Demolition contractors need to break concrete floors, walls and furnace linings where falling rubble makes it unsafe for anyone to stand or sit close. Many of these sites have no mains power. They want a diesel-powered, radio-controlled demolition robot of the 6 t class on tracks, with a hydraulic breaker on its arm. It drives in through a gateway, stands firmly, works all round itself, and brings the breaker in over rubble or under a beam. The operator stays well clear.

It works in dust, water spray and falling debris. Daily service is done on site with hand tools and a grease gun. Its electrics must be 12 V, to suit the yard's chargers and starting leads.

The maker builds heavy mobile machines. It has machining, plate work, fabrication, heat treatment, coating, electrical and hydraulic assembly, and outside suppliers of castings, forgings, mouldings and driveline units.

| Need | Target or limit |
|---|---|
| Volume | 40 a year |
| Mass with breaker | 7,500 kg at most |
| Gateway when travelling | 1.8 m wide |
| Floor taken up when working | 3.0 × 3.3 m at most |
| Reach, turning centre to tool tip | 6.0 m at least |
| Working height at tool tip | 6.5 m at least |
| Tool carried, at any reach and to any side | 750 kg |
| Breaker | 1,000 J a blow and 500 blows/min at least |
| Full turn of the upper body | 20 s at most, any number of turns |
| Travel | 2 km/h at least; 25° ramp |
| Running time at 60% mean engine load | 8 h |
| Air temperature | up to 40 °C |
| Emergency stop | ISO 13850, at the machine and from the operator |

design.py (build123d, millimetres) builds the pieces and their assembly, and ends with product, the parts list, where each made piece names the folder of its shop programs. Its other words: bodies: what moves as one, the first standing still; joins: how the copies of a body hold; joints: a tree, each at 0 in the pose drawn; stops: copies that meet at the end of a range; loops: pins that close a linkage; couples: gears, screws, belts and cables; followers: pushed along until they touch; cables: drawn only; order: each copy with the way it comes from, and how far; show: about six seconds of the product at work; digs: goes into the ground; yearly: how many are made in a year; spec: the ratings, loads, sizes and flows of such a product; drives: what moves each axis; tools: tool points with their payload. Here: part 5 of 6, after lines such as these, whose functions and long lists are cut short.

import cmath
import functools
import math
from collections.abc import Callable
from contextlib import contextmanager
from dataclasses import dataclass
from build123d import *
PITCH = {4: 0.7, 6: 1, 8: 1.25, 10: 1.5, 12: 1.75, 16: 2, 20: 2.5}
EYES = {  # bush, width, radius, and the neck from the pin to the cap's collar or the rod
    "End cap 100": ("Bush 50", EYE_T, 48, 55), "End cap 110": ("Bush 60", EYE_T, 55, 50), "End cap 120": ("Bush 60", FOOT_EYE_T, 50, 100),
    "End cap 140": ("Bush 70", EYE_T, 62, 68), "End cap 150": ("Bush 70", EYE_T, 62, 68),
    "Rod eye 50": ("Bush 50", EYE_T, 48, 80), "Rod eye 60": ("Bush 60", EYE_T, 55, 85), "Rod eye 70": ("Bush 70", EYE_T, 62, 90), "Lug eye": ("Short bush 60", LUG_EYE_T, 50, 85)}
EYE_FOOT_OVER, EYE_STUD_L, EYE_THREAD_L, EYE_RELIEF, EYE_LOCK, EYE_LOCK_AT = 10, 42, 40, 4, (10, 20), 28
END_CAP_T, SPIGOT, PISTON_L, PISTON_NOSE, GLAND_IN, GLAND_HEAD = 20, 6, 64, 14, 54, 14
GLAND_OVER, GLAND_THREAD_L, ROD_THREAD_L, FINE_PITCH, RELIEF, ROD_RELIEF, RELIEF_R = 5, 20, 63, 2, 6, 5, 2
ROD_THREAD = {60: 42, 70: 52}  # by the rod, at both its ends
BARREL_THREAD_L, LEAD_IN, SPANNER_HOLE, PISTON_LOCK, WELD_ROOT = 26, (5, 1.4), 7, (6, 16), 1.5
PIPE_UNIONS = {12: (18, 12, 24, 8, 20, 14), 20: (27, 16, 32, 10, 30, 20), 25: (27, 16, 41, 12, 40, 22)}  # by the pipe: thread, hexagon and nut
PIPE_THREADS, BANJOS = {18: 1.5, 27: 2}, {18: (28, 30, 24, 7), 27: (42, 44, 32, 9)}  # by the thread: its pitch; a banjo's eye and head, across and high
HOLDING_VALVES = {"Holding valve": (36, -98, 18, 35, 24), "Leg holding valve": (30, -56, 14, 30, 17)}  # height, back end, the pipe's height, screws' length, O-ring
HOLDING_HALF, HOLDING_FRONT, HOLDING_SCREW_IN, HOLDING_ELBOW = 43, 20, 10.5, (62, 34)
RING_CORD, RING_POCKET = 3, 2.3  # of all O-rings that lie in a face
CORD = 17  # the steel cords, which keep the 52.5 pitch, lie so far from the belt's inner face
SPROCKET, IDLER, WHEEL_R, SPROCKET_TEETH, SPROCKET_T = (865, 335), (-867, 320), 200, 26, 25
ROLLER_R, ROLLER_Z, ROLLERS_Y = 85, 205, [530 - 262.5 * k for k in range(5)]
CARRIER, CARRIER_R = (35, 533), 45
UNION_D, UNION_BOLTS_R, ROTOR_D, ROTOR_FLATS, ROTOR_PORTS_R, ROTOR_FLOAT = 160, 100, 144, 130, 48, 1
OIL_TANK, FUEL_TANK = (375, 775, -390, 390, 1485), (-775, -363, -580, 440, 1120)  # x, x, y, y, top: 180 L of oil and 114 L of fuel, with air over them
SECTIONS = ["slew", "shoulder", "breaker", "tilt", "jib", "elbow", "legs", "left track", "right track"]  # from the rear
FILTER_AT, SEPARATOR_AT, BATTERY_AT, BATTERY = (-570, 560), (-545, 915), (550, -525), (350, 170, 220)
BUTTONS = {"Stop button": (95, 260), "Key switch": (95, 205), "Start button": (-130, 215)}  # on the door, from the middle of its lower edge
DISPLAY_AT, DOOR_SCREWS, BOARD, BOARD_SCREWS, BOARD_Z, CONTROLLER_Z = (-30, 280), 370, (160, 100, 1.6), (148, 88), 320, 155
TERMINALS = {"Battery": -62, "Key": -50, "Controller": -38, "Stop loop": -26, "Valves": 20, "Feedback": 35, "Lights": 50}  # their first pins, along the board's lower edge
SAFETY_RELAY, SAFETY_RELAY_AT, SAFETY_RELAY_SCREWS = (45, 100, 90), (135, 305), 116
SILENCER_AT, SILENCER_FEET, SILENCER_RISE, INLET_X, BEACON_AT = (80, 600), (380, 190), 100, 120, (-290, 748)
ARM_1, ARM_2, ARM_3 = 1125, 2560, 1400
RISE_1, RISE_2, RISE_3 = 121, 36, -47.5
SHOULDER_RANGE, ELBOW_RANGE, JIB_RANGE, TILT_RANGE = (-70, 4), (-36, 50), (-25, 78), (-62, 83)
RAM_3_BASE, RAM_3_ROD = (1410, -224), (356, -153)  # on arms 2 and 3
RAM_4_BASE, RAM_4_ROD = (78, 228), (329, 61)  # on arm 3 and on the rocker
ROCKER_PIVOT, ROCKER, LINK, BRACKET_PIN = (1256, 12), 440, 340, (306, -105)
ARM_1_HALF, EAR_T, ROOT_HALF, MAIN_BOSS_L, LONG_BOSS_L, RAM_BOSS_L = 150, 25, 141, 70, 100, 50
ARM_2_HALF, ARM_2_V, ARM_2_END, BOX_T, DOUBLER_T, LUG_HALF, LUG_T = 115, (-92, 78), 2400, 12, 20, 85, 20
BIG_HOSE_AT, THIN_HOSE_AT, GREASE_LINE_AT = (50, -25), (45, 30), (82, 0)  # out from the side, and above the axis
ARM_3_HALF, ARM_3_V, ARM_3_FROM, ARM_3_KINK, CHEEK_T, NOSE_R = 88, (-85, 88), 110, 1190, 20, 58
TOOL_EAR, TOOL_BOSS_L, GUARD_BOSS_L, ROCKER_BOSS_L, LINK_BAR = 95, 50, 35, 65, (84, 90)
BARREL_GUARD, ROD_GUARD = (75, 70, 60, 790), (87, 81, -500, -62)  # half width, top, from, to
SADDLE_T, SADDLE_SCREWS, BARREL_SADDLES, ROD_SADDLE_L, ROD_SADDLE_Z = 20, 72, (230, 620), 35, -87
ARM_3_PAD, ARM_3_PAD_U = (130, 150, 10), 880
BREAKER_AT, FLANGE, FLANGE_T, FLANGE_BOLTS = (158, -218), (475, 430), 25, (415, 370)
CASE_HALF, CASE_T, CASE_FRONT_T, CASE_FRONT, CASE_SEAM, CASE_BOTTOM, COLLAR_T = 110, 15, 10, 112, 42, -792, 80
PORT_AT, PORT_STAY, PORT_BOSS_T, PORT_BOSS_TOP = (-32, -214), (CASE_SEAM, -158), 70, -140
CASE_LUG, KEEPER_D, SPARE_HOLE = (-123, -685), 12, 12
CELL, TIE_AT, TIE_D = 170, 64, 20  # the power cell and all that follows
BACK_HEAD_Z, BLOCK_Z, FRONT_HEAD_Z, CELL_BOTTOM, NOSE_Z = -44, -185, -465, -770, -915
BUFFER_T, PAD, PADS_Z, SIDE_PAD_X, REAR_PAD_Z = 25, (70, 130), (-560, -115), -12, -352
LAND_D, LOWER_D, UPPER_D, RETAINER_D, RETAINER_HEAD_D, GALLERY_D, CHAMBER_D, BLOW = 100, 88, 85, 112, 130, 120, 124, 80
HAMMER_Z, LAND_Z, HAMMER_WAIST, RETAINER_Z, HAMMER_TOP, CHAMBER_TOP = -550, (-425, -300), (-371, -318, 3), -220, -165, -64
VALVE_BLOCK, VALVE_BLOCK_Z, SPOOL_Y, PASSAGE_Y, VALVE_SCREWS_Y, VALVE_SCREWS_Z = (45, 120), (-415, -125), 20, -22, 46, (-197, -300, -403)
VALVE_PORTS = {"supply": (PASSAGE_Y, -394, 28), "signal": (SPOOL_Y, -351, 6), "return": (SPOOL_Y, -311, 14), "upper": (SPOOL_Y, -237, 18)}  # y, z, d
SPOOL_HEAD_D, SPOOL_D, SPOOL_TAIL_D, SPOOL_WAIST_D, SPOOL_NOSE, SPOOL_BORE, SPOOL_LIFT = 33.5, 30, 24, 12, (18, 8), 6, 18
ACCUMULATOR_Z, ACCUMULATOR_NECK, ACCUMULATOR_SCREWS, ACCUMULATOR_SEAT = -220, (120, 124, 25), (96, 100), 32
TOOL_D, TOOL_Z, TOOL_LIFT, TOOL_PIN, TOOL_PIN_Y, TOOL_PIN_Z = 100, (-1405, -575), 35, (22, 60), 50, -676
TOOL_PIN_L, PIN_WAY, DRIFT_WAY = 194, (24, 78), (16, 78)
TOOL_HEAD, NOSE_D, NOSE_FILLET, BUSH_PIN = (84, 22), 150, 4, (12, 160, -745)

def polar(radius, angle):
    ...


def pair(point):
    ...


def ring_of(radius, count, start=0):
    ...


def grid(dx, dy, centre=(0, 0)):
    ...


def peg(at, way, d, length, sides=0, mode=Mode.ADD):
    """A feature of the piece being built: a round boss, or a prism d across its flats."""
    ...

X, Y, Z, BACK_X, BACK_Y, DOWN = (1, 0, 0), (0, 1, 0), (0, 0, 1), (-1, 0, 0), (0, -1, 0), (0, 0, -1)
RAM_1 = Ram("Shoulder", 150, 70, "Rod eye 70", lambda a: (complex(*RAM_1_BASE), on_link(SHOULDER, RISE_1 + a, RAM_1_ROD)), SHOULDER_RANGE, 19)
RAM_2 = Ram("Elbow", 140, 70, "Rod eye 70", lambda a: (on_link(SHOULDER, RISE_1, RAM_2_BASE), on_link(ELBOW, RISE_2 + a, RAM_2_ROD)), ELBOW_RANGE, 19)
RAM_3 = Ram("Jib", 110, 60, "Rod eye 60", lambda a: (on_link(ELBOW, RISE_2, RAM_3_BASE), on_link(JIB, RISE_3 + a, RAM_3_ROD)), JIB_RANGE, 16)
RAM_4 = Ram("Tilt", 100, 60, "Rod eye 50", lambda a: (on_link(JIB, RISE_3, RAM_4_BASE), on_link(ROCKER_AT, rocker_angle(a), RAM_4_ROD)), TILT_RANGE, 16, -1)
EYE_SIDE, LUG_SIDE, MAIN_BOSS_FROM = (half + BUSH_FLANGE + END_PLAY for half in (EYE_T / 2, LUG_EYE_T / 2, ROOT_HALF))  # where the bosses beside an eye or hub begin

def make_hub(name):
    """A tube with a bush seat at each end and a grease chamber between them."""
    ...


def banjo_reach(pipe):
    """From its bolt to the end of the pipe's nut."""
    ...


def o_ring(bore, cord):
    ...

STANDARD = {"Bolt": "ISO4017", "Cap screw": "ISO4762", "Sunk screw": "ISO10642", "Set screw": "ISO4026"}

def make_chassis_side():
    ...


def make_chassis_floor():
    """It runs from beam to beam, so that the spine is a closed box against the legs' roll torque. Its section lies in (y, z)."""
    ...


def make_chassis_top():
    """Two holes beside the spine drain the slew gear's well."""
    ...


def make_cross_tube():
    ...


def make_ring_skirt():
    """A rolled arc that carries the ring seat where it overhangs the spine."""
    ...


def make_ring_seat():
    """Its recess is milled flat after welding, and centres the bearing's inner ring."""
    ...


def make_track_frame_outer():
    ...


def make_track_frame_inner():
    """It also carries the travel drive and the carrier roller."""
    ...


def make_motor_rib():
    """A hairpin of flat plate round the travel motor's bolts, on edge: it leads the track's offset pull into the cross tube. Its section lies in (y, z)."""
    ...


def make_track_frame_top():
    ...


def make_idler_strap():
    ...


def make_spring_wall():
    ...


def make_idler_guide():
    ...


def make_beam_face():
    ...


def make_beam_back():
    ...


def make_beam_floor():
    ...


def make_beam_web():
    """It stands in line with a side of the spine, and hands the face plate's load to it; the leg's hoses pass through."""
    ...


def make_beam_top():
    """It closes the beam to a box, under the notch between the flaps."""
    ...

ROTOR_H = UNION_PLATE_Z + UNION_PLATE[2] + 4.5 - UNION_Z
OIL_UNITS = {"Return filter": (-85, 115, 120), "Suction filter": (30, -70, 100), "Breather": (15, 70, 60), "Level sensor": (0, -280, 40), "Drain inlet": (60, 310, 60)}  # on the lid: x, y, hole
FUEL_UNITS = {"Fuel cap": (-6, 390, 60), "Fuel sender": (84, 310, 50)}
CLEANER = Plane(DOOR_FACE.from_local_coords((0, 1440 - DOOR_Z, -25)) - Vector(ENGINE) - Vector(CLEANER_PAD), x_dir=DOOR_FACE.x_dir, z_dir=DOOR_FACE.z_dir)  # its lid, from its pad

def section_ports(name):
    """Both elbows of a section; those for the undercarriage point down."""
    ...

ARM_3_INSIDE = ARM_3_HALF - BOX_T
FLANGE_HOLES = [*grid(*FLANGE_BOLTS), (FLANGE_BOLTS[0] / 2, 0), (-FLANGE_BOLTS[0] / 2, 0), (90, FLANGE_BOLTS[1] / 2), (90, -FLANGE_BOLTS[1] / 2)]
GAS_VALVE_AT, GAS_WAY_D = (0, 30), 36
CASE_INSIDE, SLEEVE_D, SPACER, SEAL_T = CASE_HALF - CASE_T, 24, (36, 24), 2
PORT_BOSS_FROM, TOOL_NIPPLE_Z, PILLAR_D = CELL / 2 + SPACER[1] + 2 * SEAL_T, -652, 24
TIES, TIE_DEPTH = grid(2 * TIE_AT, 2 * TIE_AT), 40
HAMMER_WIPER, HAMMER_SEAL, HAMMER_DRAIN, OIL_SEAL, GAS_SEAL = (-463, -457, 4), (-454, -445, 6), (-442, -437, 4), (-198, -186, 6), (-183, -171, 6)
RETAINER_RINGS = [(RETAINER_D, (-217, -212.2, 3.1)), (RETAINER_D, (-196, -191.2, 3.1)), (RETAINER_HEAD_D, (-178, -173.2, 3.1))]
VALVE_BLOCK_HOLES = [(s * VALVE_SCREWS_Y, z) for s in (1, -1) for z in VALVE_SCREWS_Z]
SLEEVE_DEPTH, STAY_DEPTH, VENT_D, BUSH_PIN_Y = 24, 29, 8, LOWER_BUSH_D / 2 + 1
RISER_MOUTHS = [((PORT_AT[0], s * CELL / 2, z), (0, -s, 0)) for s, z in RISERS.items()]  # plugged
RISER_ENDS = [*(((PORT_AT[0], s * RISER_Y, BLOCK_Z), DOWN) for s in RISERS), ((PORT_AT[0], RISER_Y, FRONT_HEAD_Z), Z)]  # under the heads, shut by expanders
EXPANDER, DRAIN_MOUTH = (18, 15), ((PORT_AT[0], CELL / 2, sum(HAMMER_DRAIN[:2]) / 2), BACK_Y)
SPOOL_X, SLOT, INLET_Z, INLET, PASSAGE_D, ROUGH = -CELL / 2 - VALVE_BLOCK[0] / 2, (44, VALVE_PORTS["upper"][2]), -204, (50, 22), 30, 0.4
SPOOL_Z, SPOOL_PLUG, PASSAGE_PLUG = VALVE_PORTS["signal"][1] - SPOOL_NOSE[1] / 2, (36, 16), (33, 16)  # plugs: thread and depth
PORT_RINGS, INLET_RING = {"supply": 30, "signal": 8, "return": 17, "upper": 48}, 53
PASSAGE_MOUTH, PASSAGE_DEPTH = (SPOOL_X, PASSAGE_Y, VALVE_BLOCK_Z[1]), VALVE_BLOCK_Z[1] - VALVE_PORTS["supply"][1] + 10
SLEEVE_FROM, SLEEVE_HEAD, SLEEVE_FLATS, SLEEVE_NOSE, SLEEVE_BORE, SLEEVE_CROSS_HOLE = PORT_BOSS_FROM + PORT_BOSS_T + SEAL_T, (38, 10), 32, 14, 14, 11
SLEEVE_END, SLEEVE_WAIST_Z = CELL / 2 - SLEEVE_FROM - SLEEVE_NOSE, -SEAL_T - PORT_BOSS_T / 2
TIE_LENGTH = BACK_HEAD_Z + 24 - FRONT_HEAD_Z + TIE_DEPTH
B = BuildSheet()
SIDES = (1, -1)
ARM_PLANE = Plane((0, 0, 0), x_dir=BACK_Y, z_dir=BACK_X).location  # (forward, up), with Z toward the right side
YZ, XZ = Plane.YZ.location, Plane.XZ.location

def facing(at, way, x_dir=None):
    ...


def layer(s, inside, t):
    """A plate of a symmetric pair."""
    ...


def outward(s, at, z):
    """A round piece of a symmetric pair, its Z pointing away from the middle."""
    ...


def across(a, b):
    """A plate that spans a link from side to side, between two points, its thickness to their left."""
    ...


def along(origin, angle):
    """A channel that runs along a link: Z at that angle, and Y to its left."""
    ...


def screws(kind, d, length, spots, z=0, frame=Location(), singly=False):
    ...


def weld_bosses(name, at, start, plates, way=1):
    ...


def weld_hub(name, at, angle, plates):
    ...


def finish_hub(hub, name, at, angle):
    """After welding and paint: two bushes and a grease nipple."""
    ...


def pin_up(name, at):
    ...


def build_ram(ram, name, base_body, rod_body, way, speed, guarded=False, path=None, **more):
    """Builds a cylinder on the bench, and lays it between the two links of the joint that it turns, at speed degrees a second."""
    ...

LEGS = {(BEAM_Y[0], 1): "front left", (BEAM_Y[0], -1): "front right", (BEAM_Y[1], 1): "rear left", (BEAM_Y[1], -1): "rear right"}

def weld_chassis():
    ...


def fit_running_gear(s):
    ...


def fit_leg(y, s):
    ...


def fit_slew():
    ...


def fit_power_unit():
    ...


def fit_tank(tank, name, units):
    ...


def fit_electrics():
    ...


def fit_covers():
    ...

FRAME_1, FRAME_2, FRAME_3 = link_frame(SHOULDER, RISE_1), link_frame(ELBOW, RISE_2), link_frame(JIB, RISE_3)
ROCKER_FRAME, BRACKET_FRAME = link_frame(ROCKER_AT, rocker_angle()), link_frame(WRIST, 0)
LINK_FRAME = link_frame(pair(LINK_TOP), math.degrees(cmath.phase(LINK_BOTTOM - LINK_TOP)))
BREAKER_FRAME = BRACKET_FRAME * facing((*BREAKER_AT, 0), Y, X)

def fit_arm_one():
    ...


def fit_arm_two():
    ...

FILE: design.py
def fit_arm_three():
    with B.on("arm 3", FRAME_3):
        B.hinge("jib", "arm 2", moves="arm 3", range=list(JIB_RANGE))
        with B.aside("arm 3", (*pair(polar(1, RISE_2 - RISE_3)), 0)):
            bottom = B.put("Arm three bottom")
            webs = [B.put("Arm three web", across((u, ARM_3_V[0] + BOX_T), (u, ARM_3_V[1])), Y, weld=bottom) for u in (ARM_3_FROM + 20, ARM_3_KINK - 30)]
            sides = [B.put("Arm three side", layer(s, ARM_3_INSIDE, BOX_T), (0, 0, s), weld=[bottom, *webs]) for s in SIDES]
            hubs = [weld_hub("Linkage hub", at, angle, sides) for at, angle in ((ROCKER_PIVOT, -80), ((ARM_3, 0), 0))]
            B.put("Arm three top", way=Y, weld=sides)
            B.put("Arm three pad", across((ARM_3_PAD_U, ARM_3_V[0]), (ARM_3_PAD_U - 1, ARM_3_V[0])), weld=bottom)
            cheeks = [B.put("Head cheek", layer(s, ARM_3_HALF, CHEEK_T), (0, 0, s), weld=side) for s, side in zip(SIDES, sides)]
            hubs.append(weld_hub("Jib hub", (0, 0), 130, cheeks))
            weld_bosses("Ram boss", RAM_3_ROD, EYE_SIDE, cheeks)
            weld_bosses("Guard boss", RAM_4_BASE, EYE_SIDE, cheeks)
            for hub in hubs:
                finish_hub(*hub)
        with B.on("arm 2"):
            pin_up("Jib pin", (0, 0))
    with B.on("arm 2", ARM_PLANE):
        build_ram(RAM_3, "jib", "arm 2", "arm 3", (*pair(-1j * (RAM_3.tip - RAM_3.base)), 0), 30)
        pin_up("Ram pin", pair(RAM_3.base))
    with B.on("arm 3", FRAME_3):
        pin_up("Ram pin", RAM_3_ROD)


def fit_linkage():
    up = (*pair(1j * (RAM_4.tip - RAM_4.base)), 0)
    with B.on("arm 3", ARM_PLANE):
        build_ram(RAM_4, "tilt", "arm 3", "rocker", up, 50, guarded=True)
        guards = along(pair(RAM_4.base), math.degrees(cmath.phase(RAM_4.tip - RAM_4.base)))
        with B.on("tilt barrel", within=guards):
            with B.aside("barrel guard", Y):
                guard = B.put("Barrel guard")
                for s in SIDES:
                    B.put("Guard ear", facing((0, 0, 0), (0, s, 0), Z), (s, 0, 0), weld=guard)
            B.put_all("Bolt M8x12", [facing((s * SADDLE_SCREWS / 2, BARREL_GUARD[1], z), Y) for s in SIDES for z in BARREL_SADDLES])
        pin_up("Guard pin", pair(RAM_4.base))
        with B.on("tilt rod", within=guards * Pos(0, 0, RAM_4.length)):
            B.put("Rod guard", way=Y)
            B.put_all("Bolt M8x12", [facing((s * SADDLE_SCREWS / 2, ROD_GUARD[1], ROD_SADDLE_Z), Y) for s in SIDES])
    with B.on("link", LINK_FRAME):
        B.hinge("link", "rocker")
        B.loops.append({"between": ["link", "tool"], "at": B.point(LINK, 0), "axis": B.direction(Z)})
        with B.aside("link", Y):
            bar = B.put("Link bar", Pos(0, 0, -LINK_BAR[1] / 2))
            for hub in [weld_hub("Linkage hub", (u, 0), angle, bar) for u, angle in ((0, 135), (LINK, -90))]:
                finish_hub(*hub)
    with B.on("rocker", ROCKER_FRAME):
        B.hinge("rocker", "arm 3")
        for s in SIDES:
            with B.aside("rocker", (0, 0, s)):
                rocker = B.put("Rocker", layer(s, TOOL_EAR, EAR_T))
                for piece, at, start in (("Linkage boss", (0, 0), TOOL_EAR), ("Rocker boss", RAM_4_ROD, EYE_SIDE), ("Linkage boss", (ROCKER, 0), TOOL_EAR)):
                    B.put(piece, outward(s, at, start), weld=rocker)
        for piece, at in (("Linkage pin", (0, 0)), ("Rocker pin", RAM_4_ROD), ("Linkage pin", (ROCKER, 0))):
            pin_up(piece, at)
    with B.on("tool", BRACKET_FRAME):
        B.hinge("tilt", "arm 3", moves="tool", range=list(TILT_RANGE))
        with B.aside("tool bracket", BACK_Y):
            base = B.put("Bracket plate", facing((*BREAKER_AT, 0), Y, X))
            sides = [B.put("Bracket side", layer(s, TOOL_EAR, EAR_T), Y, weld=base) for s in SIDES]
            doublers = [B.put("Bracket doubler", layer(s, TOOL_EAR + EAR_T, 15), (0, 0, s), weld=side) for s, side in zip(SIDES, sides)]
            for at in ((0, 0), BRACKET_PIN):
                weld_bosses("Linkage boss", at, TOOL_EAR, doublers)
        for at in ((0, 0), BRACKET_PIN):
            pin_up("Linkage pin", at)


# ---------------------------------------------------------------- breaker
def weld_case():
    back = B.put("Case back", XZ)
    sides = [B.put("Case side", XZ * layer(s, CASE_INSIDE, CASE_T), (0, -s, 0), weld=back) for s in SIDES]
    front = B.put("Case front", way=X, weld=sides)
    flange = B.put("Case flange", Pos(0, 0, -FLANGE_T), weld=[back, *sides, front])
    B.put("Case collar", Pos(0, 0, CASE_BOTTOM - COLLAR_T), DOWN, weld=[back, *sides, front])
    B.put("Case shield", Pos(CASE_FRONT, 0, 0) * YZ, weld=front)
    for s, side in zip(SIDES, sides):
        B.put("Case gusset", facing((-135 + 10 * s, -s * CASE_HALF, -FLANGE_T), (-s, 0, 0), (0, -s, 0)), (0, -s, 0), weld=[side, flange])
        B.put("Case gusset", facing((CASE_FRONT + 10, s * 45 + 10, -FLANGE_T), BACK_Y, X), X, weld=flange)


def build_valve():
    B.put("Valve block")
    with B.on("spool"):
        spool = B.put("Spool", Pos(SPOOL_X, SPOOL_Y, SPOOL_Z))
    plug = B.put("Spool plug", Pos(SPOOL_X, SPOOL_Y, VALVE_BLOCK_Z[1]))
    B.put("Valve plug", Pos(PASSAGE_MOUTH))
    for name, (y, z, _) in VALVE_PORTS.items():
        B.put(o_ring(PORT_RINGS[name], RING_CORD), facing(((-CELL - RING_POCKET) / 2, y, z), X))
    with B.on(within=Pos(SPOOL_X, SPOOL_Y, 0)):
        B.slide("spool", "tool", (0, SPOOL_LIFT), [(spool, "Valve block-1"), (spool, plug)], holds_by="load")


def build_cell():
    head = B.put("Front head")
    B.put("Upper bush", way=DOWN, press=head)
    B.put("Lower bush", way=DOWN, press=head)
    B.put("Bush pin", facing((-BUSH_PIN[1] / 2, BUSH_PIN_Y, BUSH_PIN[2]), X), press=head)
    B.put("Grease nipple", facing((-CELL / 2, 0, TOOL_NIPPLE_Z), BACK_X))
    B.put_all("Tie bolt", [Pos(x, y, FRONT_HEAD_Z - TIE_DEPTH) for x, y in TIES])
    with B.aside("cylinder"):
        cylinder = B.put("Breaker cylinder")
        B.put("Hammer seal", way=DOWN)
        B.put("Hammer wiper", way=DOWN)
        B.put("Seal drain plug", facing(DRAIN_MOUTH[0], Y))
        for at, way in RISER_MOUTHS:
            B.put("Gallery plug", facing(at, -Vector(way)))
        for at, way in RISER_ENDS:
            B.put("Expander", facing(at, -Vector(way)) * Pos(0, 0, -0.5), press=cylinder)
    with B.on("hammer"):
        hammer = B.put("Hammer")
    with B.aside("retainer"):
        retainer = B.put("Seal retainer")
        for size, way in ((OIL_SEAL, DOWN), (GAS_SEAL, Z)):
            B.put("Retainer seal", Pos(0, 0, size[0] - OIL_SEAL[0]), way)
        for (d, size), way in zip(RETAINER_RINGS[::-1], (Z, DOWN, DOWN)):
            B.put(o_ring(d - 7, 4), Pos(0, 0, sum(size[:2]) / 2), way)
    back_head = B.put("Back head")
    B.put_all("Nut M20", [Pos(x, y, BACK_HEAD_Z) for x, y in TIES])
    B.put("Gas valve", Pos(*GAS_VALVE_AT, BACK_HEAD_Z))
    with B.aside("valve", BACK_X):
        build_valve()
    screws("Cap screw", 10, 45, VALVE_BLOCK_HOLES, CELL / 2 + VALVE_BLOCK[0] - 12, facing((0, 0, 0), BACK_X, BACK_Y))
    for z, bearer in zip(PADS_Z, (head, back_head)):
        for s in SIDES:
            B.put("Wear pad", facing((SIDE_PAD_X, s * CELL / 2, z), (0, s, 0), X), glue=bearer)
        B.put("Thrust pad", facing((CELL / 2, 0, z), X, Y), glue=bearer)
    B.put("Thrust pad", facing((-CELL / 2, 0, PADS_Z[0]), BACK_X, Y), glue=head)
    B.put("Wear pad", facing((-CELL / 2 - VALVE_BLOCK[0], 0, REAR_PAD_Z), BACK_X, Z), glue="Valve block-1")
    B.slide("hammer", "tool", (0, BLOW), ((hammer, cylinder), (hammer, retainer)), holds_by="load")


def fit_port(s):
    """The banjo is threaded up on the bench, from its head inward."""
    at = lambda y: facing((PORT_AT[0], s * y, PORT_AT[1]), (0, s, 0), Z)
    stay, inward = lambda y: facing((PORT_STAY[0], s * y, PORT_STAY[1]), (0, s, 0)), (0, -s, 0)
    B.put("Port pillar", stay(CELL / 2))
    with B.aside("port", (0, s, 0)):
        B.put("Port sleeve", at(SLEEVE_FROM))
        B.put("Bonded seal", at(SLEEVE_FROM - SEAL_T), inward)
        B.put("Port boss", XZ * layer(-s, PORT_BOSS_FROM, PORT_BOSS_T), inward)
        for piece, y in (("Bonded seal", PORT_BOSS_FROM - SEAL_T), ("Port spacer", CELL / 2 + SEAL_T), ("Bonded seal", CELL / 2)):
            B.put(piece, at(y), inward)
    B.put("Cap screw M12x120", stay(PORT_BOSS_FROM + PORT_BOSS_T))
    B.put("Hose tail", Pos(PORT_AT[0], s * (PORT_BOSS_FROM + PORT_BOSS_T / 2), PORT_BOSS_TOP), path=[(0, 0, 16), (0, s * 400, 0)])


def fit_breaker():
    with B.on("tool", BREAKER_FRAME):
        with B.aside("breaker", DOWN):
            weld_case()
            B.put("Bottom buffer", Pos(0, 0, CASE_BOTTOM))
            with B.aside("power cell"):
                build_cell()
            for k in range(2):
                B.put("Top buffer", Pos(0, 0, BACK_HEAD_Z * (1 - k / 2)))
            for s in SIDES:
                fit_port(s)
            with B.on(within=facing((-CELL / 2 - VALVE_BLOCK[0], 0, ACCUMULATOR_Z), BACK_X, BACK_Y)):
                with B.aside("accumulator"):
                    B.put("Accumulator")
                    B.put(o_ring(INLET_RING, RING_CORD), Pos(0, INLET_Z - ACCUMULATOR_Z, RING_POCKET / 2), DOWN)
                screws("Cap screw", 12, 50, grid(*ACCUMULATOR_SCREWS), ACCUMULATOR_SEAT)
            with B.on("steel"):
                tool = B.put("Tool", way=DOWN)
            pin_way = lambda x, s, way=BACK_X: facing((x, s * TOOL_PIN_Y, TOOL_PIN_Z), way, Y)
            pins = [B.put("Tool pin", pin_way(TOOL_PIN_L / 2, s)) for s in SIDES]
            for s in SIDES:
                B.put("Pin plug", pin_way(-TOOL_PIN_L / 2, s), press="Case back-1")
                B.put("Dust plug", pin_way(TOOL_PIN_L / 2, s, X), press="Case front-1")
            B.put("Keeper pin", facing((CASE_LUG[0], -CASE_HALF, CASE_LUG[1]), Y), press=["Case side-1", "Case side-2"])
        B.slide("steel", "tool", (0, TOOL_LIFT), [(tool, pins[0]), (tool, "Upper bush-1")], holds_by="load", after={"hammer": BLOW})
        for x, y in FLANGE_HOLES:
            B.put("Bolt M20x70", Pos(x, y, -FLANGE_T) * Rot(180, 0, 0), path=[(0, 0, -75), (x, y, 0)])
        B.put_all("Nut M20", [Pos(x, y, FLANGE_T) for x, y in FLANGE_HOLES], singly=True)


weld_chassis()
for track_side in SIDES:
    fit_running_gear(track_side)
for corner in LEGS:
    fit_leg(*corner)
fit_slew()
fit_arm_one()
fit_arm_two()

with B.on("body"):
    fit_power_unit()
    fit_tank(OIL_TANK, "Oil", OIL_UNITS)
    fit_tank(FUEL_TANK, "Fuel", FUEL_UNITS)
    fit_electrics()
fit_arm_three()
fit_linkage()
fit_breaker()
with B.on("body"):
    fit_covers()


# ================================================================ ports, hoses and cables
STUB = 12
PORTS = {  # on each piece: where, which way, and the hexagon of its fitting
    "Pump": {"in": ((80, 0, 214), X, 78), "out": ((0, -80, 230), BACK_Y, 36), "sense": ((30, 105, 150), X, 17), "drain": ((70, 30, 70), X, 30)},
    "Pressure filter": {"in": ((0, 50, 45), Y, 36), "out": ((50, -28, 52), X, 32), "switch": ((0, 0, 330), Z, 19)},
    "Main valve": {"in": ((-247, -35, 35), BACK_X, 36), "out": ((-247, 35, 35), BACK_X, 41), "sense": ((-227, 80, 35), Y, 17), "bus": ((227, 80, 20), Y, 19), "power": ((227, 80, 52), Y, 19),
                   **{name: port for section in SECTIONS for name, port in section_ports(section).items()}},
    "Cooler": {"oil in": ((-15, -240, 745), BACK_Y, 41), "oil out": ((40, -240, 745), BACK_Y, 41), "top": ((-50, -110, 757), BACK_X, 36), "bottom": ((-50, -20, 62), BACK_X, 36)},
    "Return filter": {"in": ((-42, 42, 38), pair(polar(1, 135)) + (0,), 41)},
    "Suction filter": {"out": ((-46, 0, 58), BACK_X, 78), "sensor": ((0, 0, 110), Z, 17)},
    "Drain inlet": {"pump": ((-30, 0, 34), BACK_X, 30), "slew": ((*pair(polar(30, -125)), 34), (*pair(polar(1, -125)), 0), 19), "tracks": ((0, 0, 60), Z, 19)},
    "Fuel sender": {"out": ((-12, 8, 30), Z, 12), "in": ((12, 8, 30), Z, 12), "sensor": ((0, -12, 30), Z, 10)},
    "Level sensor": {"": ((0, 0, 30), Z, 14)},
    "Fuel separator": {"in": ((-20, -45, 45), BACK_Y, 14), "out": ((20, -45, 45), BACK_Y, 14)},
    "Engine": {"water out": ((266, -130, 345), Z, 30), "water in": ((262, -40, -92), DOWN, 30), "air": ((-215, 175, 385), BACK_X, 0), "exhaust": ((0, 175, 385), X, 0), "fuel": ((0, -205, 120), BACK_Y, 14),
               "spill": ((50, -205, 120), BACK_Y, 14), "plug": ((120, -205, 170), BACK_Y, 24), "fuel stop": ((190, -205, 190), BACK_Y, 14), "starter": ((-38, 165, 60), X, 17), "alternator": ((120, 180, 220), BACK_X, 13), "earth": ((277, -190, -40), BACK_Y, 17)},
    "Air cleaner": {"out": (CLEANER.from_local_coords((-85, 0, -190)), -CLEANER.x_dir, 0)},
    "Silencer": {"in": ((INLET_X, 0, -30), DOWN, 0)},
    "Slew motor": {"A": ((-50, -30, 410), BACK_X, 24), "B": ((-50, 30, 410), BACK_X, 24), "drain": ((0, 30, 440), Z, 19)},
    "Union rotor": {"rings": ((0, 0, ROTOR_H), Z, 27), **{k: ((x, y, ROTOR_H), Z, 24 if k < 6 else 19) for k, (x, y) in enumerate(ring_of(ROTOR_PORTS_R, 7, 30))}},
    "Union housing": {**{name: ((*pair(polar(UNION_D / 2, angle)), z), (*pair(polar(1, angle)), 0), 0) for name, angle, z in (
        ("left A", 60, -50), ("left B", 60, -100), ("right A", 120, -50), ("right B", 120, -100), ("left drain", 60, -140), ("right drain", 120, -140),
        ("rear P", 90, -50), ("rear T", 90, -100), ("rear rings", 90, -140),
        ("front P", -75, -100), ("front T", -105, -100), ("front rings", -90, -140))}},
    "Travel motor": {"A": ((-55, 22, -262), BACK_X, 24), "B": ((-55, -22, -262), BACK_X, 24), "drain": ((-15, 0, -285), DOWN, 17)},
    "Leg valve": {"P": ((-16, 10, 0), DOWN, 19), "T": ((16, 10, 0), DOWN, 19), "plug": ((0, -18, 0), DOWN, 16), **{(s, k): ((s * 75, k * 18, 24), (s, 0, 0), 19) for s in SIDES for k in SIDES}},
    "Battery": {"plus": ((-130, 55, BATTERY[2] + 18), Z, 0), "fused": ((-139, 55, BATTERY[2] + 10), BACK_X, 0), "minus": ((130, 55, BATTERY[2] + 18), Z, 0)},
    "Stop board": {name: ((x + 2.5, -BOARD[1] / 2, 6), BACK_Y, 0) for name, x in {**TERMINALS, "Legs": TERMINALS["Valves"]}.items()},
    "Safety relay": {name: ((x, y, SAFETY_RELAY[2] - 25), Z, 0) for name, x, y in (
        ("button", 16, 40), ("reset", 5, 40), ("remote reset", -5, 40), ("feedback", -16, 40), ("coils", -16, -40), ("controller", -5, -40), ("radio", 5, -40), ("fuel", 16, -40))},
    "Controller": {"stop": ((70, -20, 65), Z, 0), "level": ((44, -20, 65), Z, 0), **{k: ((x, -30, 65), Z, 0) for k, x in enumerate((-76, -63, -50, -37, -24, 24, 37, 50, 63, 76))}},
    "Radio receiver": {"bus": ((-46, -86, 35), BACK_Y, 0), "stop": ((-34, -86, 35), BACK_Y, 0), "reset": ((-40, -86, 42), BACK_Y, 0)},
    "Work light": {"": ((10, 35, 106), Y, 0)},
    "Beacon": {"": ((0, 0, -18), DOWN, 0)},
    "Display": {"": ((0, 0, -14), DOWN, 0)},
    **{name: {"": ((0, 0, -45), DOWN, 0)} for name in BUTTONS},
    "Start button": {"": ((0, -4, -45), DOWN, 0), "reset": ((0, 4, -45), DOWN, 0)},
    "Holding valve": {k: ((s * HOLDING_ELBOW[0], h / 2, back), DOWN, 30) for h, back, *_ in [HOLDING_VALVES["Holding valve"]] for k, s in zip("AB", SIDES)},
    "Leg holding valve": {k: ((s * 26, 15, HOLDING_FRONT), Z, 19) for k, s in zip("AB", SIDES)},
    **{f"Banjo {d}": {"": ((banjo_reach(d), 0, BANJOS[size[0]][1] / 2), X, 0)} for d, size in PIPE_UNIONS.items()},
    **{f"Pipe union {d}": {"": ((0, 0, size[3] + size[5]), Z, 0)} for d, size in PIPE_UNIONS.items()},
    "Big union": {"": ((0, 0, 174), Z, 0)},
    "Hose end": {"": ((0, 0, 106), Z, 0)},
    "Thin union": {"": ((0, 0, 76), Z, 0), "back": ((0, 0, -26), DOWN, 0)},
    "Hose tail": {"": ((0, 0, 92), Z, 0)},
    "Bulkhead": {"": ((*GREASE_LINE_AT, 0), DOWN, 0)},
    "Port boss": {"": ((CASE_SEAM, PORT_BOSS_TOP, PORT_BOSS_T / 2), Y, 0)},
}


def fittings(piece):
    """Features of the piece being built: the fittings at its ports."""
    for at, way, size in PORTS.get(piece, {}).values():
        if size:
            peg(at, way, size, STUB, sides=6)


def port(copy, name=""):
    """The body, the point and the direction in which a hose or cable leaves."""
    piece, _, number = copy.rpartition("-")
    (at, way, size), place = PORTS[piece][name], B.places[piece][int(number) - 1]
    tip = Vector(at) + Vector(way) * (STUB if size else 0)
    start, onward = ((place * Pos(point)).position for point in (tip, tip + Vector(way)))
    return next(body for body, names in B.bodies.items() if copy in names), start, onward - start


def cable(d, finish, first, last, *runs):
    """From one port to another; runs: the points on its way, and a body's name where it passes on to that body."""
    (body, start, out), (end_body, end, into) = port(*first), port(*last)
    rows = [(body, start)]
    for item in runs:
        body, rows = (item, rows) if isinstance(item, str) else (body, [*rows, (body, Vector(item))])
    rows.append((end_body, end))
    spans = [b - a for (_, a), (_, b) in zip(rows, rows[1:])]
    ways = [out, *(a.normalized() * b.length + b.normalized() * a.length for a, b in zip(spans, spans[1:])), -into]
    return {"d": d, "finish": finish, "through": [[body, [round(v, 1) for v in at], [round(v, 3) for v in way.normalized()]] for (body, at), way in zip(rows, ways)]}


HOSE, GUARDED, PIPE, WIRE, LIVE = "black rubber", "#5c5e60 plastic", "stainless steel", "black plastic", "#b8241c plastic"

# Oil: the engine turns a 63 cm3 load-sensing pump. Its power regulator strokes it back at 210 of the engine's 233 N m, which leaves 6 kW for fan and
#   alternator: 150 L/min up to 19 MPa, 145 at 20 and 115 at 25. Each section of the valve block drives one axis through two
#   hoses: slew motor, shoulder, elbow, jib and tilt cylinders, breaker, and, through the rotary union, both travel motors and the two leg
#   valves, whose four sections drive the leg cylinders. Each cylinder's cross-piloted holding valve opens one port only while the other is fed;
#   the motors' spring brakes are lifted by their own oil. Pump and motors drain their cases straight to the tank, the travel motors through the
#   union's seventh passage. The breaker's section is set to 18 MPa and 90 L/min.
# The grease line's feed, and the clips that hold hoses and cables, are left out
# Battery rail: 12 V from the 110 Ah battery and the 55 A alternator; 50 mm2 to the starter and back, and 2 x 4 mm2 through a 30 A fuse to J1 of the stop board.
# Control rail: F1, 7.5 A, through the key switch (J2) to the controller (J3) with the display and the radio receiver that it feeds, and to the safety relay (J4)
#   with the fuel solenoid's holding coil of 1.2 A; 5.2 A.
# Valve rail: F2, 15 A, through K1 and K2 in series (J5) to the valve block's dump valve and eighteen solenoid drivers, and over the slip rings to the leg valves; 9 A.
# Light rail: F3, 10 A, through K3 (J6) to both work lights and the beacon; 4.9 A.
# Stop: the stop button's and the receiver's two contacts each feed the safety relay's two channels, which hold K1 and K2 in (J4) and the engine's fuel
#   solenoid open. When one opens, the dump valve unloads the pump, every spool springs to neutral, the brakes close and the engine stops; a contact tells the
#   controller. The start button resets it, and so does the receiver's start contact, wired in parallel, while both relays' break contacts close its feedback
#   loop (J7). Controller and receiver stay live after a stop, and the controller cranks the engine at either start signal: the operator restarts from the transmitter.
# Controller: CAN to the valve block, the receiver, the display, and over the slip rings to the leg valves and their pressure sensors; one harness to the
#   engine's starter relay and sensors; inputs from the start button, the filter's switch, the oil's thermometer and level sensor (low oil stops the engine), and the fuel gauge.
CABLES = [
    # from the valve block round the shoulder's pin, where they unwind as the arm goes out, and up the arm; breaker and tilt cylinder are fed through the bulkheads
    cable(32, HOSE, ["Main valve-1", "breaker A"], ["Hose end-1"], (-255, 110, 1260), (-210, -175, 1205), (-200, -545, 815), (-195, -670, 805), "arm 1", (-195, -775, 935),
          (-225, -485, 1245), (-195, -115, 1630), (-195, 20, 1870), "arm 2", (-185, -340, 2055), (-180, -380, 2090), (-250, -855, 2055), (-145, -1235, 2475)),
    cable(24, HOSE, ["Main valve-1", "tilt A"], ["Thin union-1", "back"], (-270, 82, 1238), (-254, -186, 1172), (-228, -502, 848), (-236, -674, 802), "arm 1", (-220, -764, 948),
          (-298, -442, 1222), (-252, -152, 1776), (-278, -120, 1826), "arm 2", (-148, -150, 2008), (-144, -366, 2110), (-182, -696, 2136), (-156, -1082, 2374)),
    cable(24, HOSE, ["Main valve-1", "jib A"], ["Holding valve-3", "B"], (-280, 50, 1210), (-275, -175, 1165), (-280, -500, 855), (-260, -695, 805), "arm 1", (-275, -755, 965),
          (-280, -505, 1265), (-275, -325, 1460), (-265, -115, 1750), "arm 2", (-170, -300, 2090), (-150, -400, 2070), (-201, -681, 2046), (-191, -1005, 2290), (-139, -1155, 2596),
          (-129, -1452, 2737), "jib barrel", (-130, -1589, 2719)),
    cable(30, HOSE, ["Main valve-1", "elbow A"], ["Holding valve-2", "B"], (-305, -30, 1225), (-320, -220, 1145), (-305, -495, 840), (-295, -645, 800), "arm 1", (-295, -775, 940),
          (-225, -510, 1280), (-249, -385, 1380), (-229, -336, 1534), "elbow barrel", (-94, -503, 1844)),
    cable(32, HOSE, ["Main valve-1", "breaker B"], ["Hose end-2"], (-315, 200, 1200), (-176, 182, 1401), (27, 30, 1417), (162, -111, 1206), (200, -520, 830), (200, -665, 805),
          "arm 1", (200, -770, 935), (205, -520, 1235), (215, -105, 1545), (220, 60, 1770), "arm 2", (185, -155, 2045), (180, -380, 2090), (180, -860, 2140), (190, -1255, 2440),
          (200, -1365, 2600)),
    cable(24, HOSE, ["Main valve-1", "tilt B"], ["Thin union-2", "back"], (-315, 155, 1195), (-175, 135, 1370), (90, 75, 1380), (225, -130, 1230), (230, -475, 840),
          (230, -660, 800), "arm 1", (230, -760, 940), (225, -520, 1275), (210, -180, 1520), (250, 5, 1770), "arm 2", (210, -185, 2005), (145, -360, 2105), (325, -485, 2315),
          (145, -1055, 2460)),
    cable(24, HOSE, ["Main valve-1", "jib B"], ["Holding valve-3", "A"], (-325, 105, 1200), (-180, 60, 1400), (55, 40, 1370), (250, -100, 1200), (250, -485, 820), (260, -655, 800),
          "arm 1", (270, -780, 940), (235, -505, 1250), (280, -265, 1530), (280, -65, 1745), "arm 2", (201, -216, 1996), (164, -400, 2065), (131, -690, 2151), (150, -1000, 2340),
          (144, -1230, 2570), (138, -1407, 2682), "jib barrel", (101, -1608, 2752)),
    cable(30, HOSE, ["Main valve-1", "elbow B"], ["Holding valve-2", "A"], (-320, 70, 1195), (-190, 45, 1360), (75, 10, 1340), (240, -150, 1155), (275, -520, 825), (290, -645, 800),
          "arm 1", (300, -765, 950), (255, -525, 1270), (272, -369, 1491), (264, -365, 1529), "elbow barrel", (104, -500, 1831)),
    cable(30, HOSE, ["Main valve-1", "shoulder A"], ["Holding valve-1", "B"], (-297, 285, 1226), (-276, 325, 1284), (-131, 374, 1322), (-39, 321, 1273), "shoulder barrel",
          (-31, 146, 1207)),
    cable(30, HOSE, ["Main valve-1", "shoulder B"], ["Holding valve-1", "A"], (-337, 270, 1204), (-260, 382, 1379), (-81, 400, 1372), (9, 294, 1285), "shoulder barrel",
          (58, 162, 1199)),
    # the loops from the bulkheads, and the breaker's grease line, which arches with the right loop and keeps 400 of slack with arm 3 fully out
    cable(42, GUARDED, ["Big union-1"], ["Hose tail-2"], (-175, -1865, 3100), (-190, -1975, 3070), (-200, -2010, 3030), "arm 3", (-200, -1985, 2715), (-195, -1990, 2355),
          (-190, -2095, 2160), (-190, -2300, 2040), (-190, -2540, 2050), "tool", (-190, -2890, 2205), (-180, -3080, 2235), (-160, -3185, 2175)),
    cable(42, GUARDED, ["Big union-2"], ["Hose tail-1"], (175, -1885, 3090), (185, -2025, 3050), "arm 3", (190, -2170, 2855), (190, -2190, 2580), (190, -2195, 2205),
          (190, -2250, 2085), (190, -2440, 1980), "tool", (190, -2770, 2050), (190, -2875, 2115), (170, -3090, 2220), (160, -3165, 2190)),
    cable(24, HOSE, ["Thin union-1"], ["Holding valve-4", "A"], (-130, -1771, 3038), (-138, -1813, 3011), "jib rod", (-175, -1954, 2793), (-139, -2084, 2715), (-157, -2356, 2740),
          "arm 3", (-148, -2495, 2903), "tilt barrel", (-122, -2639, 3051)),
    cable(24, HOSE, ["Thin union-2"], ["Holding valve-4", "B"], (133, -1761, 3059), (138, -1890, 2964), "jib rod", (137, -2064, 2724), (168, -2286, 2637), (170, -2399, 2749), "arm 3",
          (166, -2514, 2958), "tilt barrel", (119, -2645, 3059)),
    cable(8, HOSE, ["Bulkhead-1"], ["Port boss-2"], (-200, -1760, 3080), (-208, -1870, 3118), (-222, -1980, 3078), (-232, -2010, 3010), "arm 3", (-222, -1960, 2770),
          (-168, -1895, 2600), (-170, -1865, 2400), (-158, -2250, 2086), "tool", (-164, -2538, 2038), (-216, -3160, 2186), (-212, -3206, 2168)),
    # the steel pipes on the cylinders
    *(cable(d, PIPE, first, last) for d, first, last in B.pipes),
    # slew motor, and the union's six working passages
    cable(20, HOSE, ["Main valve-1", "slew A"], ["Slew motor-1", "A"], (-240, 330, 1220), (-130, 285, 1255), (-50, 265, 1265)),
    cable(20, HOSE, ["Main valve-1", "slew B"], ["Slew motor-1", "B"], (-300, 315, 1115), (-60, 355, 1260)),
    cable(18, HOSE, ["Main valve-1", "right track A"], ["Union rotor-1", 4], (-264, -98, 902), (-216, -149, 886), (-148, -183, 923), (-71, -154, 958), (-23, -67, 907)),
    cable(18, HOSE, ["Main valve-1", "left track A"], ["Union rotor-1", 3], (-277, -43, 899), (-246, -123, 843), (-181, -212, 888), (-108, -214, 973), (-45, -112, 1001),
          (-42, -15, 894)),
    cable(18, HOSE, ["Main valve-1", "legs A"], ["Union rotor-1", 2], (-278, 7, 896), (-257, -59, 818), (-210, -181, 815), (-152, -253, 904), (-91, -229, 999), (-35, -101, 1027),
          (-29, 18, 909)),
    cable(18, HOSE, ["Main valve-1", "right track B"], ["Union rotor-1", 5], (-322, -90, 987), (-280, -174, 916), (-188, -262, 917), (-71, -270, 953), (12, -177, 960), (19, -65, 882)),
    cable(18, HOSE, ["Main valve-1", "left track B"], ["Union rotor-1", 0], (-330, -42, 976), (-321, -122, 889), (-246, -252, 890), (-129, -287, 955), (-23, -240, 982),
          (47, -118, 976), (48, 1, 890)),
    cable(18, HOSE, ["Main valve-1", "legs B"], ["Union rotor-1", 1], (-330, 6, 966), (-329, -62, 865), (-294, -195, 825), (-194, -309, 893), (-86, -295, 986), (-7, -172, 1031),
          (13, -25, 979), (9, 36, 886)),
    # travel motors, leg valves and leg cylinders
    cable(20, HOSE, ["Union housing-1", "left A"], ["Travel motor-1", "A"], (140, 495, 525), (175, 595, 505), (235, 645, 470)),
    cable(20, HOSE, ["Union housing-1", "left B"], ["Travel motor-1", "B"], (140, 480, 490), (185, 605, 465), (375, 750, 320)),
    cable(20, HOSE, ["Union housing-1", "right A"], ["Travel motor-2", "B"], (-135, 485, 525), (-195, 625, 495)),
    cable(20, HOSE, ["Union housing-1", "right B"], ["Travel motor-2", "A"], (-140, 490, 490), (-185, 605, 465), (-380, 750, 325)),
    cable(14, HOSE, ["Union housing-1", "front P"], ["Leg valve-1", "P"], (20, -470, 495)),
    cable(14, HOSE, ["Union housing-1", "front T"], ["Leg valve-1", "T"], (-25, -405, 500), (0, -925, 490)),
    cable(8, WIRE, ["Union housing-1", "front rings"], ["Leg valve-1", "plug"], (0, -706, 448)),
    cable(14, HOSE, ["Union housing-1", "rear P"], ["Leg valve-2", "P"], (10, 670, 510)),
    cable(14, HOSE, ["Union housing-1", "rear T"], ["Leg valve-2", "T"], (-10, 670, 485)),
    cable(8, WIRE, ["Union housing-1", "rear rings"], ["Leg valve-2", "plug"], (0, 672, 448)),
    cable(14, HOSE, ["Leg valve-1", (1, 1)], ["Leg holding valve-1", "A"], (192, -1369, 466), (330, -1355, 482), (439, -1354, 501), "front left leg barrel", (661, -1354, 368),
          (745, -1353, 298)),
    cable(14, HOSE, ["Leg valve-1", (1, -1)], ["Leg holding valve-1", "B"], (191, -1379, 438), (331, -1404, 475), (440, -1406, 501), "front left leg barrel", (662, -1405, 370),
          (745, -1407, 298)),
    cable(14, HOSE, ["Leg valve-1", (-1, 1)], ["Leg holding valve-2", "B"], (-192, -1369, 466), (-330, -1355, 482), (-439, -1354, 501), "front right leg barrel", (-661, -1354, 368),
          (-745, -1353, 298)),
    cable(14, HOSE, ["Leg valve-1", (-1, -1)], ["Leg holding valve-2", "A"], (-191, -1379, 438), (-331, -1404, 475), (-440, -1406, 501), "front right leg barrel", (-662, -1405, 370),
          (-745, -1407, 298)),
    cable(14, HOSE, ["Leg valve-2", (-1, 1)], ["Leg holding valve-3", "B"], (192, 1299, 466), (330, 1285, 482), (439, 1284, 501), "rear left leg barrel", (661, 1284, 368),
          (745, 1283, 298)),
    cable(14, HOSE, ["Leg valve-2", (-1, -1)], ["Leg holding valve-3", "A"], (191, 1309, 438), (331, 1334, 475), (440, 1336, 501), "rear left leg barrel", (662, 1335, 370),
          (745, 1337, 298)),
    cable(14, HOSE, ["Leg valve-2", (1, 1)], ["Leg holding valve-4", "A"], (-192, 1299, 466), (-330, 1285, 482), (-439, 1284, 501), "rear right leg barrel", (-661, 1284, 368),
          (-745, 1283, 298)),
    cable(14, HOSE, ["Leg valve-2", (1, -1)], ["Leg holding valve-4", "B"], (-191, 1309, 438), (-331, 1334, 475), (-440, 1336, 501), "rear right leg barrel", (-662, 1335, 370),
          (-745, 1337, 298)),
    # tank, pump, filter, valve block, cooler and back
    cable(75, HOSE, ["Suction filter-1", "out"], ["Pump-1", "in"], (42, 171, 1559), (-561, 202, 1503)),
    cable(30, HOSE, ["Pump-1", "out"], ["Pressure filter-1", "in"], (-620, 720, 855)),
    cable(28, HOSE, ["Pressure filter-1", "out"], ["Main valve-1", "in"], (-310, 500, 920), (-220, 450, 985)),
    cable(34, HOSE, ["Main valve-1", "out"], ["Cooler-1", "oil in"], (-155, 480, 1120), (20, 455, 1280), (145, 385, 1375), (345, 362, 1510)),
    cable(34, HOSE, ["Cooler-1", "oil out"], ["Return filter-1", "in"], (398, 280, 1523)),
    cable(12, HOSE, ["Main valve-1", "sense"], ["Pump-1", "sense"], (-200, 345, 1165), (-385, 525, 1160), (-450, 545, 1175), (-580, 640, 1170)),
    # case drains of the pump and the three motors
    cable(24, HOSE, ["Pump-1", "drain"], ["Drain inlet-1", "pump"], (-510, 585, 1110), (-460, 530, 1160), (-260, 525, 1180), (-135, 520, 1205), (-35, 505, 1250), (75, 490, 1280),
          (210, 447, 1319), (330, 430, 1375), (439, 429, 1475), (497, 357, 1521)),
    cable(14, HOSE, ["Slew motor-1", "drain"], ["Drain inlet-1", "slew"], (310, 155, 1315), (340, 160, 1420), (362, 176, 1505), (429, 205, 1555), (540, 225, 1540)),
    cable(14, HOSE, ["Union rotor-1", 6], ["Drain inlet-1", "tracks"], (53, -31, 873), (90, -63, 938), (176, -82, 989), (320, 8, 1082), (343, 55, 1139), (349, 96, 1216),
          (349, 144, 1442), (393, 177, 1552), (491, 233, 1639), (601, 291, 1634)),
    cable(12, HOSE, ["Union housing-1", "left drain"], ["Travel motor-1", "drain"], (80, 185, 465), (90, 265, 460), (110, 460, 470), (150, 575, 460), (200, 610, 445),
          (260, 660, 435), (280, 730, 410), (300, 835, 345)),
    cable(12, HOSE, ["Union housing-1", "right drain"], ["Travel motor-2", "drain"], (-70, 235, 470), (-70, 370, 485), (-95, 515, 500), (-170, 595, 490), (-205, 615, 470),
          (-245, 640, 425), (-260, 670, 380), (-290, 830, 335)),
    # coolant, air, exhaust and fuel; the exhaust is a lagged, corrugated hose, which lets the engine sway
    cable(56, PIPE, ["Engine-1", "exhaust"], ["Silencer-1", "in"], (44, 919, 1452), (147, 885, 1465), (226, 782, 1489), (231, 671, 1544), (210, 613, 1623)),
    cable(68, HOSE, ["Air cleaner-1", "out"], ["Engine-1", "air"]),
    cable(34, HOSE, ["Engine-1", "water out"], ["Cooler-1", "top"], (222, 610, 1475), (269, 610, 1519), (319, 610, 1534)),
    cable(34, HOSE, ["Cooler-1", "bottom"], ["Engine-1", "water in"], (323, 700, 841), (249, 700, 866), (218, 700, 899)),
    cable(10, HOSE, ["Fuel sender-1", "out"], ["Fuel separator-1", "in"], (-493, 300, 1224), (-484, 443, 1161), (-483, 504, 1052), (-494, 599, 930), (-534, 700, 859),
          (-560, 791, 828)),
    cable(10, HOSE, ["Fuel separator-1", "out"], ["Engine-1", "fuel"], (-516, 760, 830), (-490, 628, 876), (-449, 515, 950), (-383, 476, 1023), (-283, 461, 1121), (-165, 437, 1181),
          (-69, 469, 1176)),
    cable(10, HOSE, ["Engine-1", "spill"], ["Fuel sender-1", "in"], (-204, 387, 1171), (-272, 366, 1206)),
    # battery, starter and fused rails
    cable(14, LIVE, ["Battery-1", "plus"], ["Engine-1", "starter"], (405, -450, 1075), (350, -360, 1100), (340, -160, 915), (360, -5, 815), (395, 125, 810), (365, 300, 810),
          (265, 625, 810), (215, 770, 805), (185, 825, 825), (30, 900, 975)),
    cable(14, WIRE, ["Battery-1", "minus"], ["Engine-1", "earth"], (655, -465, 1080), (505, -440, 1055), (375, -399, 927), (309, -175, 885), (171, -20, 880), (147, 123, 900),
          (190, 350, 980)),
    cable(8, LIVE, ["Engine-1", "alternator"], ["Engine-1", "starter"], (29, 919, 1276), (-35, 906, 1167)),
    cable(10, LIVE, ["Battery-1", "fused"], ["Stop board-1", "Battery"], (364, -471, 1023), (283, -428, 978), (152, -356, 965), (-131, -346, 955), (-295, -321, 944),
          (-347, -304, 999), (-346, -302, 1113), (-404, -275, 1157), (-532, -254, 1184), (-576, -246, 1218), (-582, -260, 1338), (-568, -294, 1374)),
    cable(8, WIRE, ["Stop board-1", "Valves"], ["Main valve-1", "power"], (-620, -390, 1332), (-614, -374, 1252), (-532, -374, 1176), (-348, -278, 1206)),
    cable(8, WIRE, ["Stop board-1", "Legs"], ["Union rotor-1", "rings"], (-618, -350, 1342), (-642, -382, 1310), (-544, -362, 1178), (-510, -348, 1172), (-276, -207, 1089),
          (-152, -158, 1049), (-57, -94, 1019), (-5, -32, 936)),
    cable(7, WIRE, ["Stop board-1", "Lights"], ["Work light-2", ""], (-570, -488, 1324), (-568, -500, 1208), (-494, -508, 1194), (-564, -636, 1372)),
    cable(7, WIRE, ["Stop board-1", "Lights"], ["Work light-1", ""], (-580, -430, 1376), (-578, -458, 1360), (-586, -492, 1224), (-556, -492, 1186), (-400, -461, 1157),
          (-333, -448, 1100), (-346, -371, 965), (-293, -354, 920), (-110, -368, 938), (167, -381, 953), (420, -551, 1225), (538, -642, 1376)),
    cable(6, WIRE, ["Stop board-1", "Lights"], ["Beacon-1", ""], (-562, -398, 1374), (-644, -436, 1342), (-532, -474, 1192), (-482, -440, 1224), (-470, -394, 1256),
          (-406, 178, 1662), (-338, 520, 1670)),
    cable(6, WIRE, ["Stop board-1", "Key"], ["Key switch-1", ""], (-566, -350, 1382), (-608, -386, 1386)),
    cable(6, WIRE, ["Stop board-1", "Controller"], ["Controller-1", 0], (-644, -334, 1352), (-644, -296, 1268)),
    # the safety relay's circuits
    cable(6, WIRE, ["Safety relay-1", "button"], ["Stop button-1", ""], (-652, -512, 1478), (-666, -470, 1410)),
    cable(6, WIRE, ["Safety relay-1", "reset"], ["Start button-1", "reset"], (-649, -497, 1484), (-656, -441, 1473), (-639, -353, 1422), (-646, -271, 1374)),
    cable(6, WIRE, ["Safety relay-1", "feedback"], ["Stop board-1", "Feedback"], (-655, -441, 1461), (-593, -425, 1378)),
    cable(6, WIRE, ["Safety relay-1", "coils"], ["Stop board-1", "Stop loop"], (-648, -470, 1412), (-582, -378, 1380)),
    cable(6, WIRE, ["Safety relay-1", "controller"], ["Controller-1", "stop"], (-630, -500, 1404), (-652, -462, 1320)),
    cable(6, WIRE, ["Safety relay-1", "radio"], ["Radio receiver-1", "stop"], (-640, -510, 1402), (-636, -512, 1324), (-588, -506, 1254), (-558, -494, 1208), (-468, -488, 1186),
          (-380, -455, 1160), (-346, -425, 1100), (-344, -346, 991), (-300, -318, 967), (-110, -330, 972), (110, -324, 965), (223, -302, 1018), (309, -276, 1134)),
    cable(6, WIRE, ["Safety relay-1", "remote reset"], ["Radio receiver-1", "reset"], (-645, -503, 1480), (-655, -507, 1423), (-653, -498, 1380), (-653, -497, 1301),
          (-613, -499, 1212), (-539, -498, 1176), (-389, -484, 1150), (-323, -447, 1078), (-345, -340, 979), (-304, -305, 982), (-110, -323, 985), (110, -308, 975),
          (228, -319, 1035), (299, -265, 1133)),
    cable(6, WIRE, ["Safety relay-1", "fuel"], ["Engine-1", "fuel stop"], (-638, -522, 1402), (-658, -524, 1300), (-622, -510, 1232), (-550, -480, 1184), (-470, -444, 1196),
          (-194, -146, 1184), (-110, -10, 1194), (-98, 168, 1190), (-74, 254, 1202), (14, 348, 1222), (98, 434, 1240)),
    # CAN bus, sensors and the door
    cable(6, WIRE, ["Controller-1", 1], ["Start button-1", ""], (-638, -306, 1268), (-664, -256, 1334)),
    cable(6, WIRE, ["Controller-1", 6], ["Display-1", ""], (-630, -408, 1266), (-722, -340, 1420)),
    cable(8, WIRE, ["Controller-1", 5], ["Main valve-1", "bus"], (-650, -380, 1256), (-654, -376, 1212), (-548, -384, 1192), (-378, -264, 1164), (-186, -126, 1160)),
    cable(8, WIRE, ["Controller-1", 7], ["Union rotor-1", "rings"], (-644, -416, 1258), (-654, -398, 1230), (-628, -382, 1204), (-504, -350, 1178), (-218, -336, 1011),
          (-207, -288, 961), (58, -139, 949), (55, 7, 936)),
    cable(10, WIRE, ["Controller-1", 2], ["Engine-1", "plug"], (-652, -316, 1252), (-566, -252, 1162), (-518, -270, 1204), (-232, 36, 1240), (-58, 338, 1222)),
    cable(6, WIRE, ["Controller-1", 3], ["Pressure filter-1", "switch"], (-648, -326, 1250), (-568, -262, 1186), (-532, -230, 1186), (-516, -86, 1182), (-518, 272, 1182),
          (-528, 458, 1182), (-566, 552, 1154)),
    cable(6, WIRE, ["Controller-1", 4], ["Fuel sender-1", "sensor"], (-648, -340, 1252), (-624, -298, 1214), (-518, -234, 1200), (-488, -58, 1212), (-486, 46, 1216)),
    cable(6, WIRE, ["Controller-1", 8], ["Suction filter-1", "sensor"], (-654, -420, 1254), (-630, -348, 1214), (-507, -224, 1192), (-460, -199, 1231), (-50, 180, 1643),
          (326, 84, 1678)),
    cable(6, WIRE, ["Controller-1", "level"], ["Level sensor-1", ""], (-662, -416, 1260), (-648, -404, 1212), (-602, -378, 1198), (-549, -358, 1193), (-405, -369, 1172),
          (-341, -366, 1101), (-344, -330, 963), (-301, -332, 930), (-91, -335, 937), (133, -352, 946), (302, -340, 1087), (353, -399, 1250), (381, -402, 1489),
          (477, -333, 1582), (559, -288, 1571)),
    cable(6, WIRE, ["Controller-1", 9], ["Radio receiver-1", "bus"], (-646, -460, 1230), (-584, -478, 1202), (-502, -484, 1198), (-386, -432, 1159), (-341, -396, 1098),
          (-339, -354, 970), (-299, -343, 924), (-110, -353, 937), (177, -339, 972), (317, -267, 1113)),
]

# ================================================================ what each piece is
S235, S355, DC01, WEAR = "mild steel S235", "structural steel S355", "steel DC01", "wear steel 450 HB"
C45, CRMO, STAINLESS, IRON, BRONZE, RUBBER = "steel C45", "alloy steel 42CrMo4", "stainless steel 304", "ductile iron", "phosphor bronze", "rubber"
CASE_STEEL = "case-hardening steel 16MnCr5"
DIESEL = "diesel engine, 4 cylinders, 3.3 L, turbocharged, 61 kW at 2500 rpm, with lagged manifold and turbine, starter, 12 V 55 A alternator, fuel solenoid and sensors"
PISTON_PUMP = "axial piston pump 63 cm3, load sensing with power control set to 210 N m, 250 bar, SAE C flange and spline"
RED, ORANGE, YELLOW, BLACK, SLATE, LIGHT_GREY, ZINC_PLATE = "#f2452c paint", "#fb6230 paint", "#eeab2c paint", "#26282a paint", "#505a6a paint", "#c4c8c8 paint", "zinc steel"


def thread(is_male, d, pitch, start, end):
    return {"male": is_male, "d": d, "pitch": pitch, "from": list(start), "to": list(end)}


def tapped(holes, pitch=None):
    return [thread(False, d, pitch or PITCH[d], at, Vector(at) + Vector(way) * depth) for at, way, d, depth in holes]


def male(d, length, pitch=None):
    return thread(True, d, pitch or PITCH[d], (0, 0, 0), (0, 0, -length))


def gland_thread(bore):
    return thread(True, bore + GLAND_OVER, FINE_PITCH, (0, 0, GLAND_IN - RELIEF - GLAND_THREAD_L), (0, 0, GLAND_IN - RELIEF))


def barrel_thread(ram):
    return thread(False, ram.bore + GLAND_OVER, FINE_PITCH, (0, 0, ram.tube_length), (0, 0, ram.tube_length - BARREL_THREAD_L))


def piston_thread(rod):
    return thread(False, ROD_THREAD[rod], FINE_PITCH, (0, 0, 0), (0, 0, PISTON_L - ROD_RELIEF))


def rod_threads(ram):
    ends = ((-ROD_THREAD_L, -ROD_RELIEF), (ram.rod_length + EYE_STUD_L, ram.rod_length + ROD_RELIEF))
    return [thread(True, ROD_THREAD[ram.rod], FINE_PITCH, (0, 0, tip), (0, 0, run_out)) for tip, run_out in ends]


def eye_thread(ram):
    _, t, _, neck = EYES[ram.eyes[1]]
    return thread(False, ROD_THREAD[ram.rod], FINE_PITCH, (0, -neck, t / 2), (0, EYE_THREAD_L - neck, t / 2))


SLEEVE_THREAD = thread(True, SLEEVE_D, 1.5, (0, 0, SLEEVE_END), (0, 0, SLEEVE_END + SLEEVE_NOSE + 6))
SLEEVE_PORTS = tapped([((PORT_AT[0], s * CELL / 2, PORT_AT[1]), (0, -s, 0), SLEEVE_D, SLEEVE_DEPTH) for s in SIDES], 1.5)
TIE_THREADS = [thread(True, TIE_D, PITCH[TIE_D], (0, 0, z), (0, 0, z + TIE_DEPTH + 5)) for z in (0, TIE_LENGTH - TIE_DEPTH - 5)]


def made(material, finish, *names, **more):
    return {name: {"folder": name.lower().replace(" ", "_"), "material": material, "finish": finish, **more} for name in names}


def bought(name, what, material, finish, grams, **more):
    return {name: {"bought": what, "material": material, "finish": finish, "grams": grams, **more}}


def standard(*names):
    return {name: {"bought": {**STANDARD, "Nut": "ISO4032"}[name.rpartition(" ")[0]] + " " + name.rpartition(" ")[2]} for name in names}


def o_rings(*sizes):
    return {o_ring(*size): {"bought": "ORING {}x{}".format(*size)} for size in sizes}


def arm_pose(*angles):
    """The strokes that set shoulder, elbow, jib and tilt to these angles."""
    return {f"{ram.name.lower()} rod": ram.travel(angle) for ram, angle in zip((RAM_1, RAM_2, RAM_3, RAM_4), angles)}


def track_run(side, angle):
    """The sprocket's angle, and those of the rollers that its belt turns."""
    radii = {f"{side} carrier": CARRIER_R, **{f"{side} roller {k + 1}": ROLLER_R for k in range(len(ROLLERS_Y))}}
    return {f"{side} track": angle, **{joint: round(angle * (WHEEL_R + CORD) / radius) for joint, radius in radii.items()}}


def oil_way(first, last, opened, shut):
    """A passage in the breaker that the spool opens and shuts."""
    start, end = ([round(v, 1) for v in (BREAKER_FRAME * Pos(at)).position] for at in (first, last))
    return {"of": "oil", "bar": 180, "in": start, "out": end, "open": {"spool": opened}, "shut": {"spool": shut}, "bore": 5}


STRIKE = TOOL_Z[1] + TOOL_LIFT - HAMMER_Z  # the hammer's lift where it meets the tool
SUPPLY, RETURN = ((PORT_AT[0], s * (CELL / 2 + 10), PORT_AT[1]) for s in (-1, 1))
UPPER_CHAMBER = (-CELL / 2 + 10, *VALVE_PORTS["upper"][:2])


def copies(name, piece):
    return [place * piece for place in B.places[name]]


if __name__ == "__main__":
    assembly = Compound(children=[
        *copies("Chassis floor", make_chassis_floor()),  # Chassis floor
        *copies("Chassis side", make_chassis_side()),  # Chassis side
        *copies("Cross tube", make_cross_tube()),  # Cross tube
        *copies("Ring skirt", make_ring_skirt()),  # Ring skirt
        *copies("Chassis top", make_chassis_top()),  # Chassis top
        *copies("Ring seat", make_ring_seat()),  # Ring seat
        *copies("Track frame top", make_track_frame_top()),  # Track frame top
        *copies("Spring wall", make_spring_wall()),  # Spring wall
        *copies("Idler strap", make_idler_strap()),  # Idler strap
        *copies("Track frame inner", make_track_frame_inner()),  # Track frame inner
        *copies("Idler guide", make_idler_guide()),  # Idler guide
        *copies("Track frame outer", make_track_frame_outer()),  # Track frame outer
        *copies("Motor rib", make_motor_rib()),  # Motor rib
        *copies("Beam floor", make_beam_floor()),  # Beam floor
        *copies("Beam web", make_beam_web()),  # Beam web
        *copies("Beam face", make_beam_face()),  # Beam face
        *copies("Beam back", make_beam_back()),  # Beam back
        *copies("Beam top", make_beam_top()),  # Beam top
        *copies("Hip hub", make_hub("Hip hub")),  # Hip hub
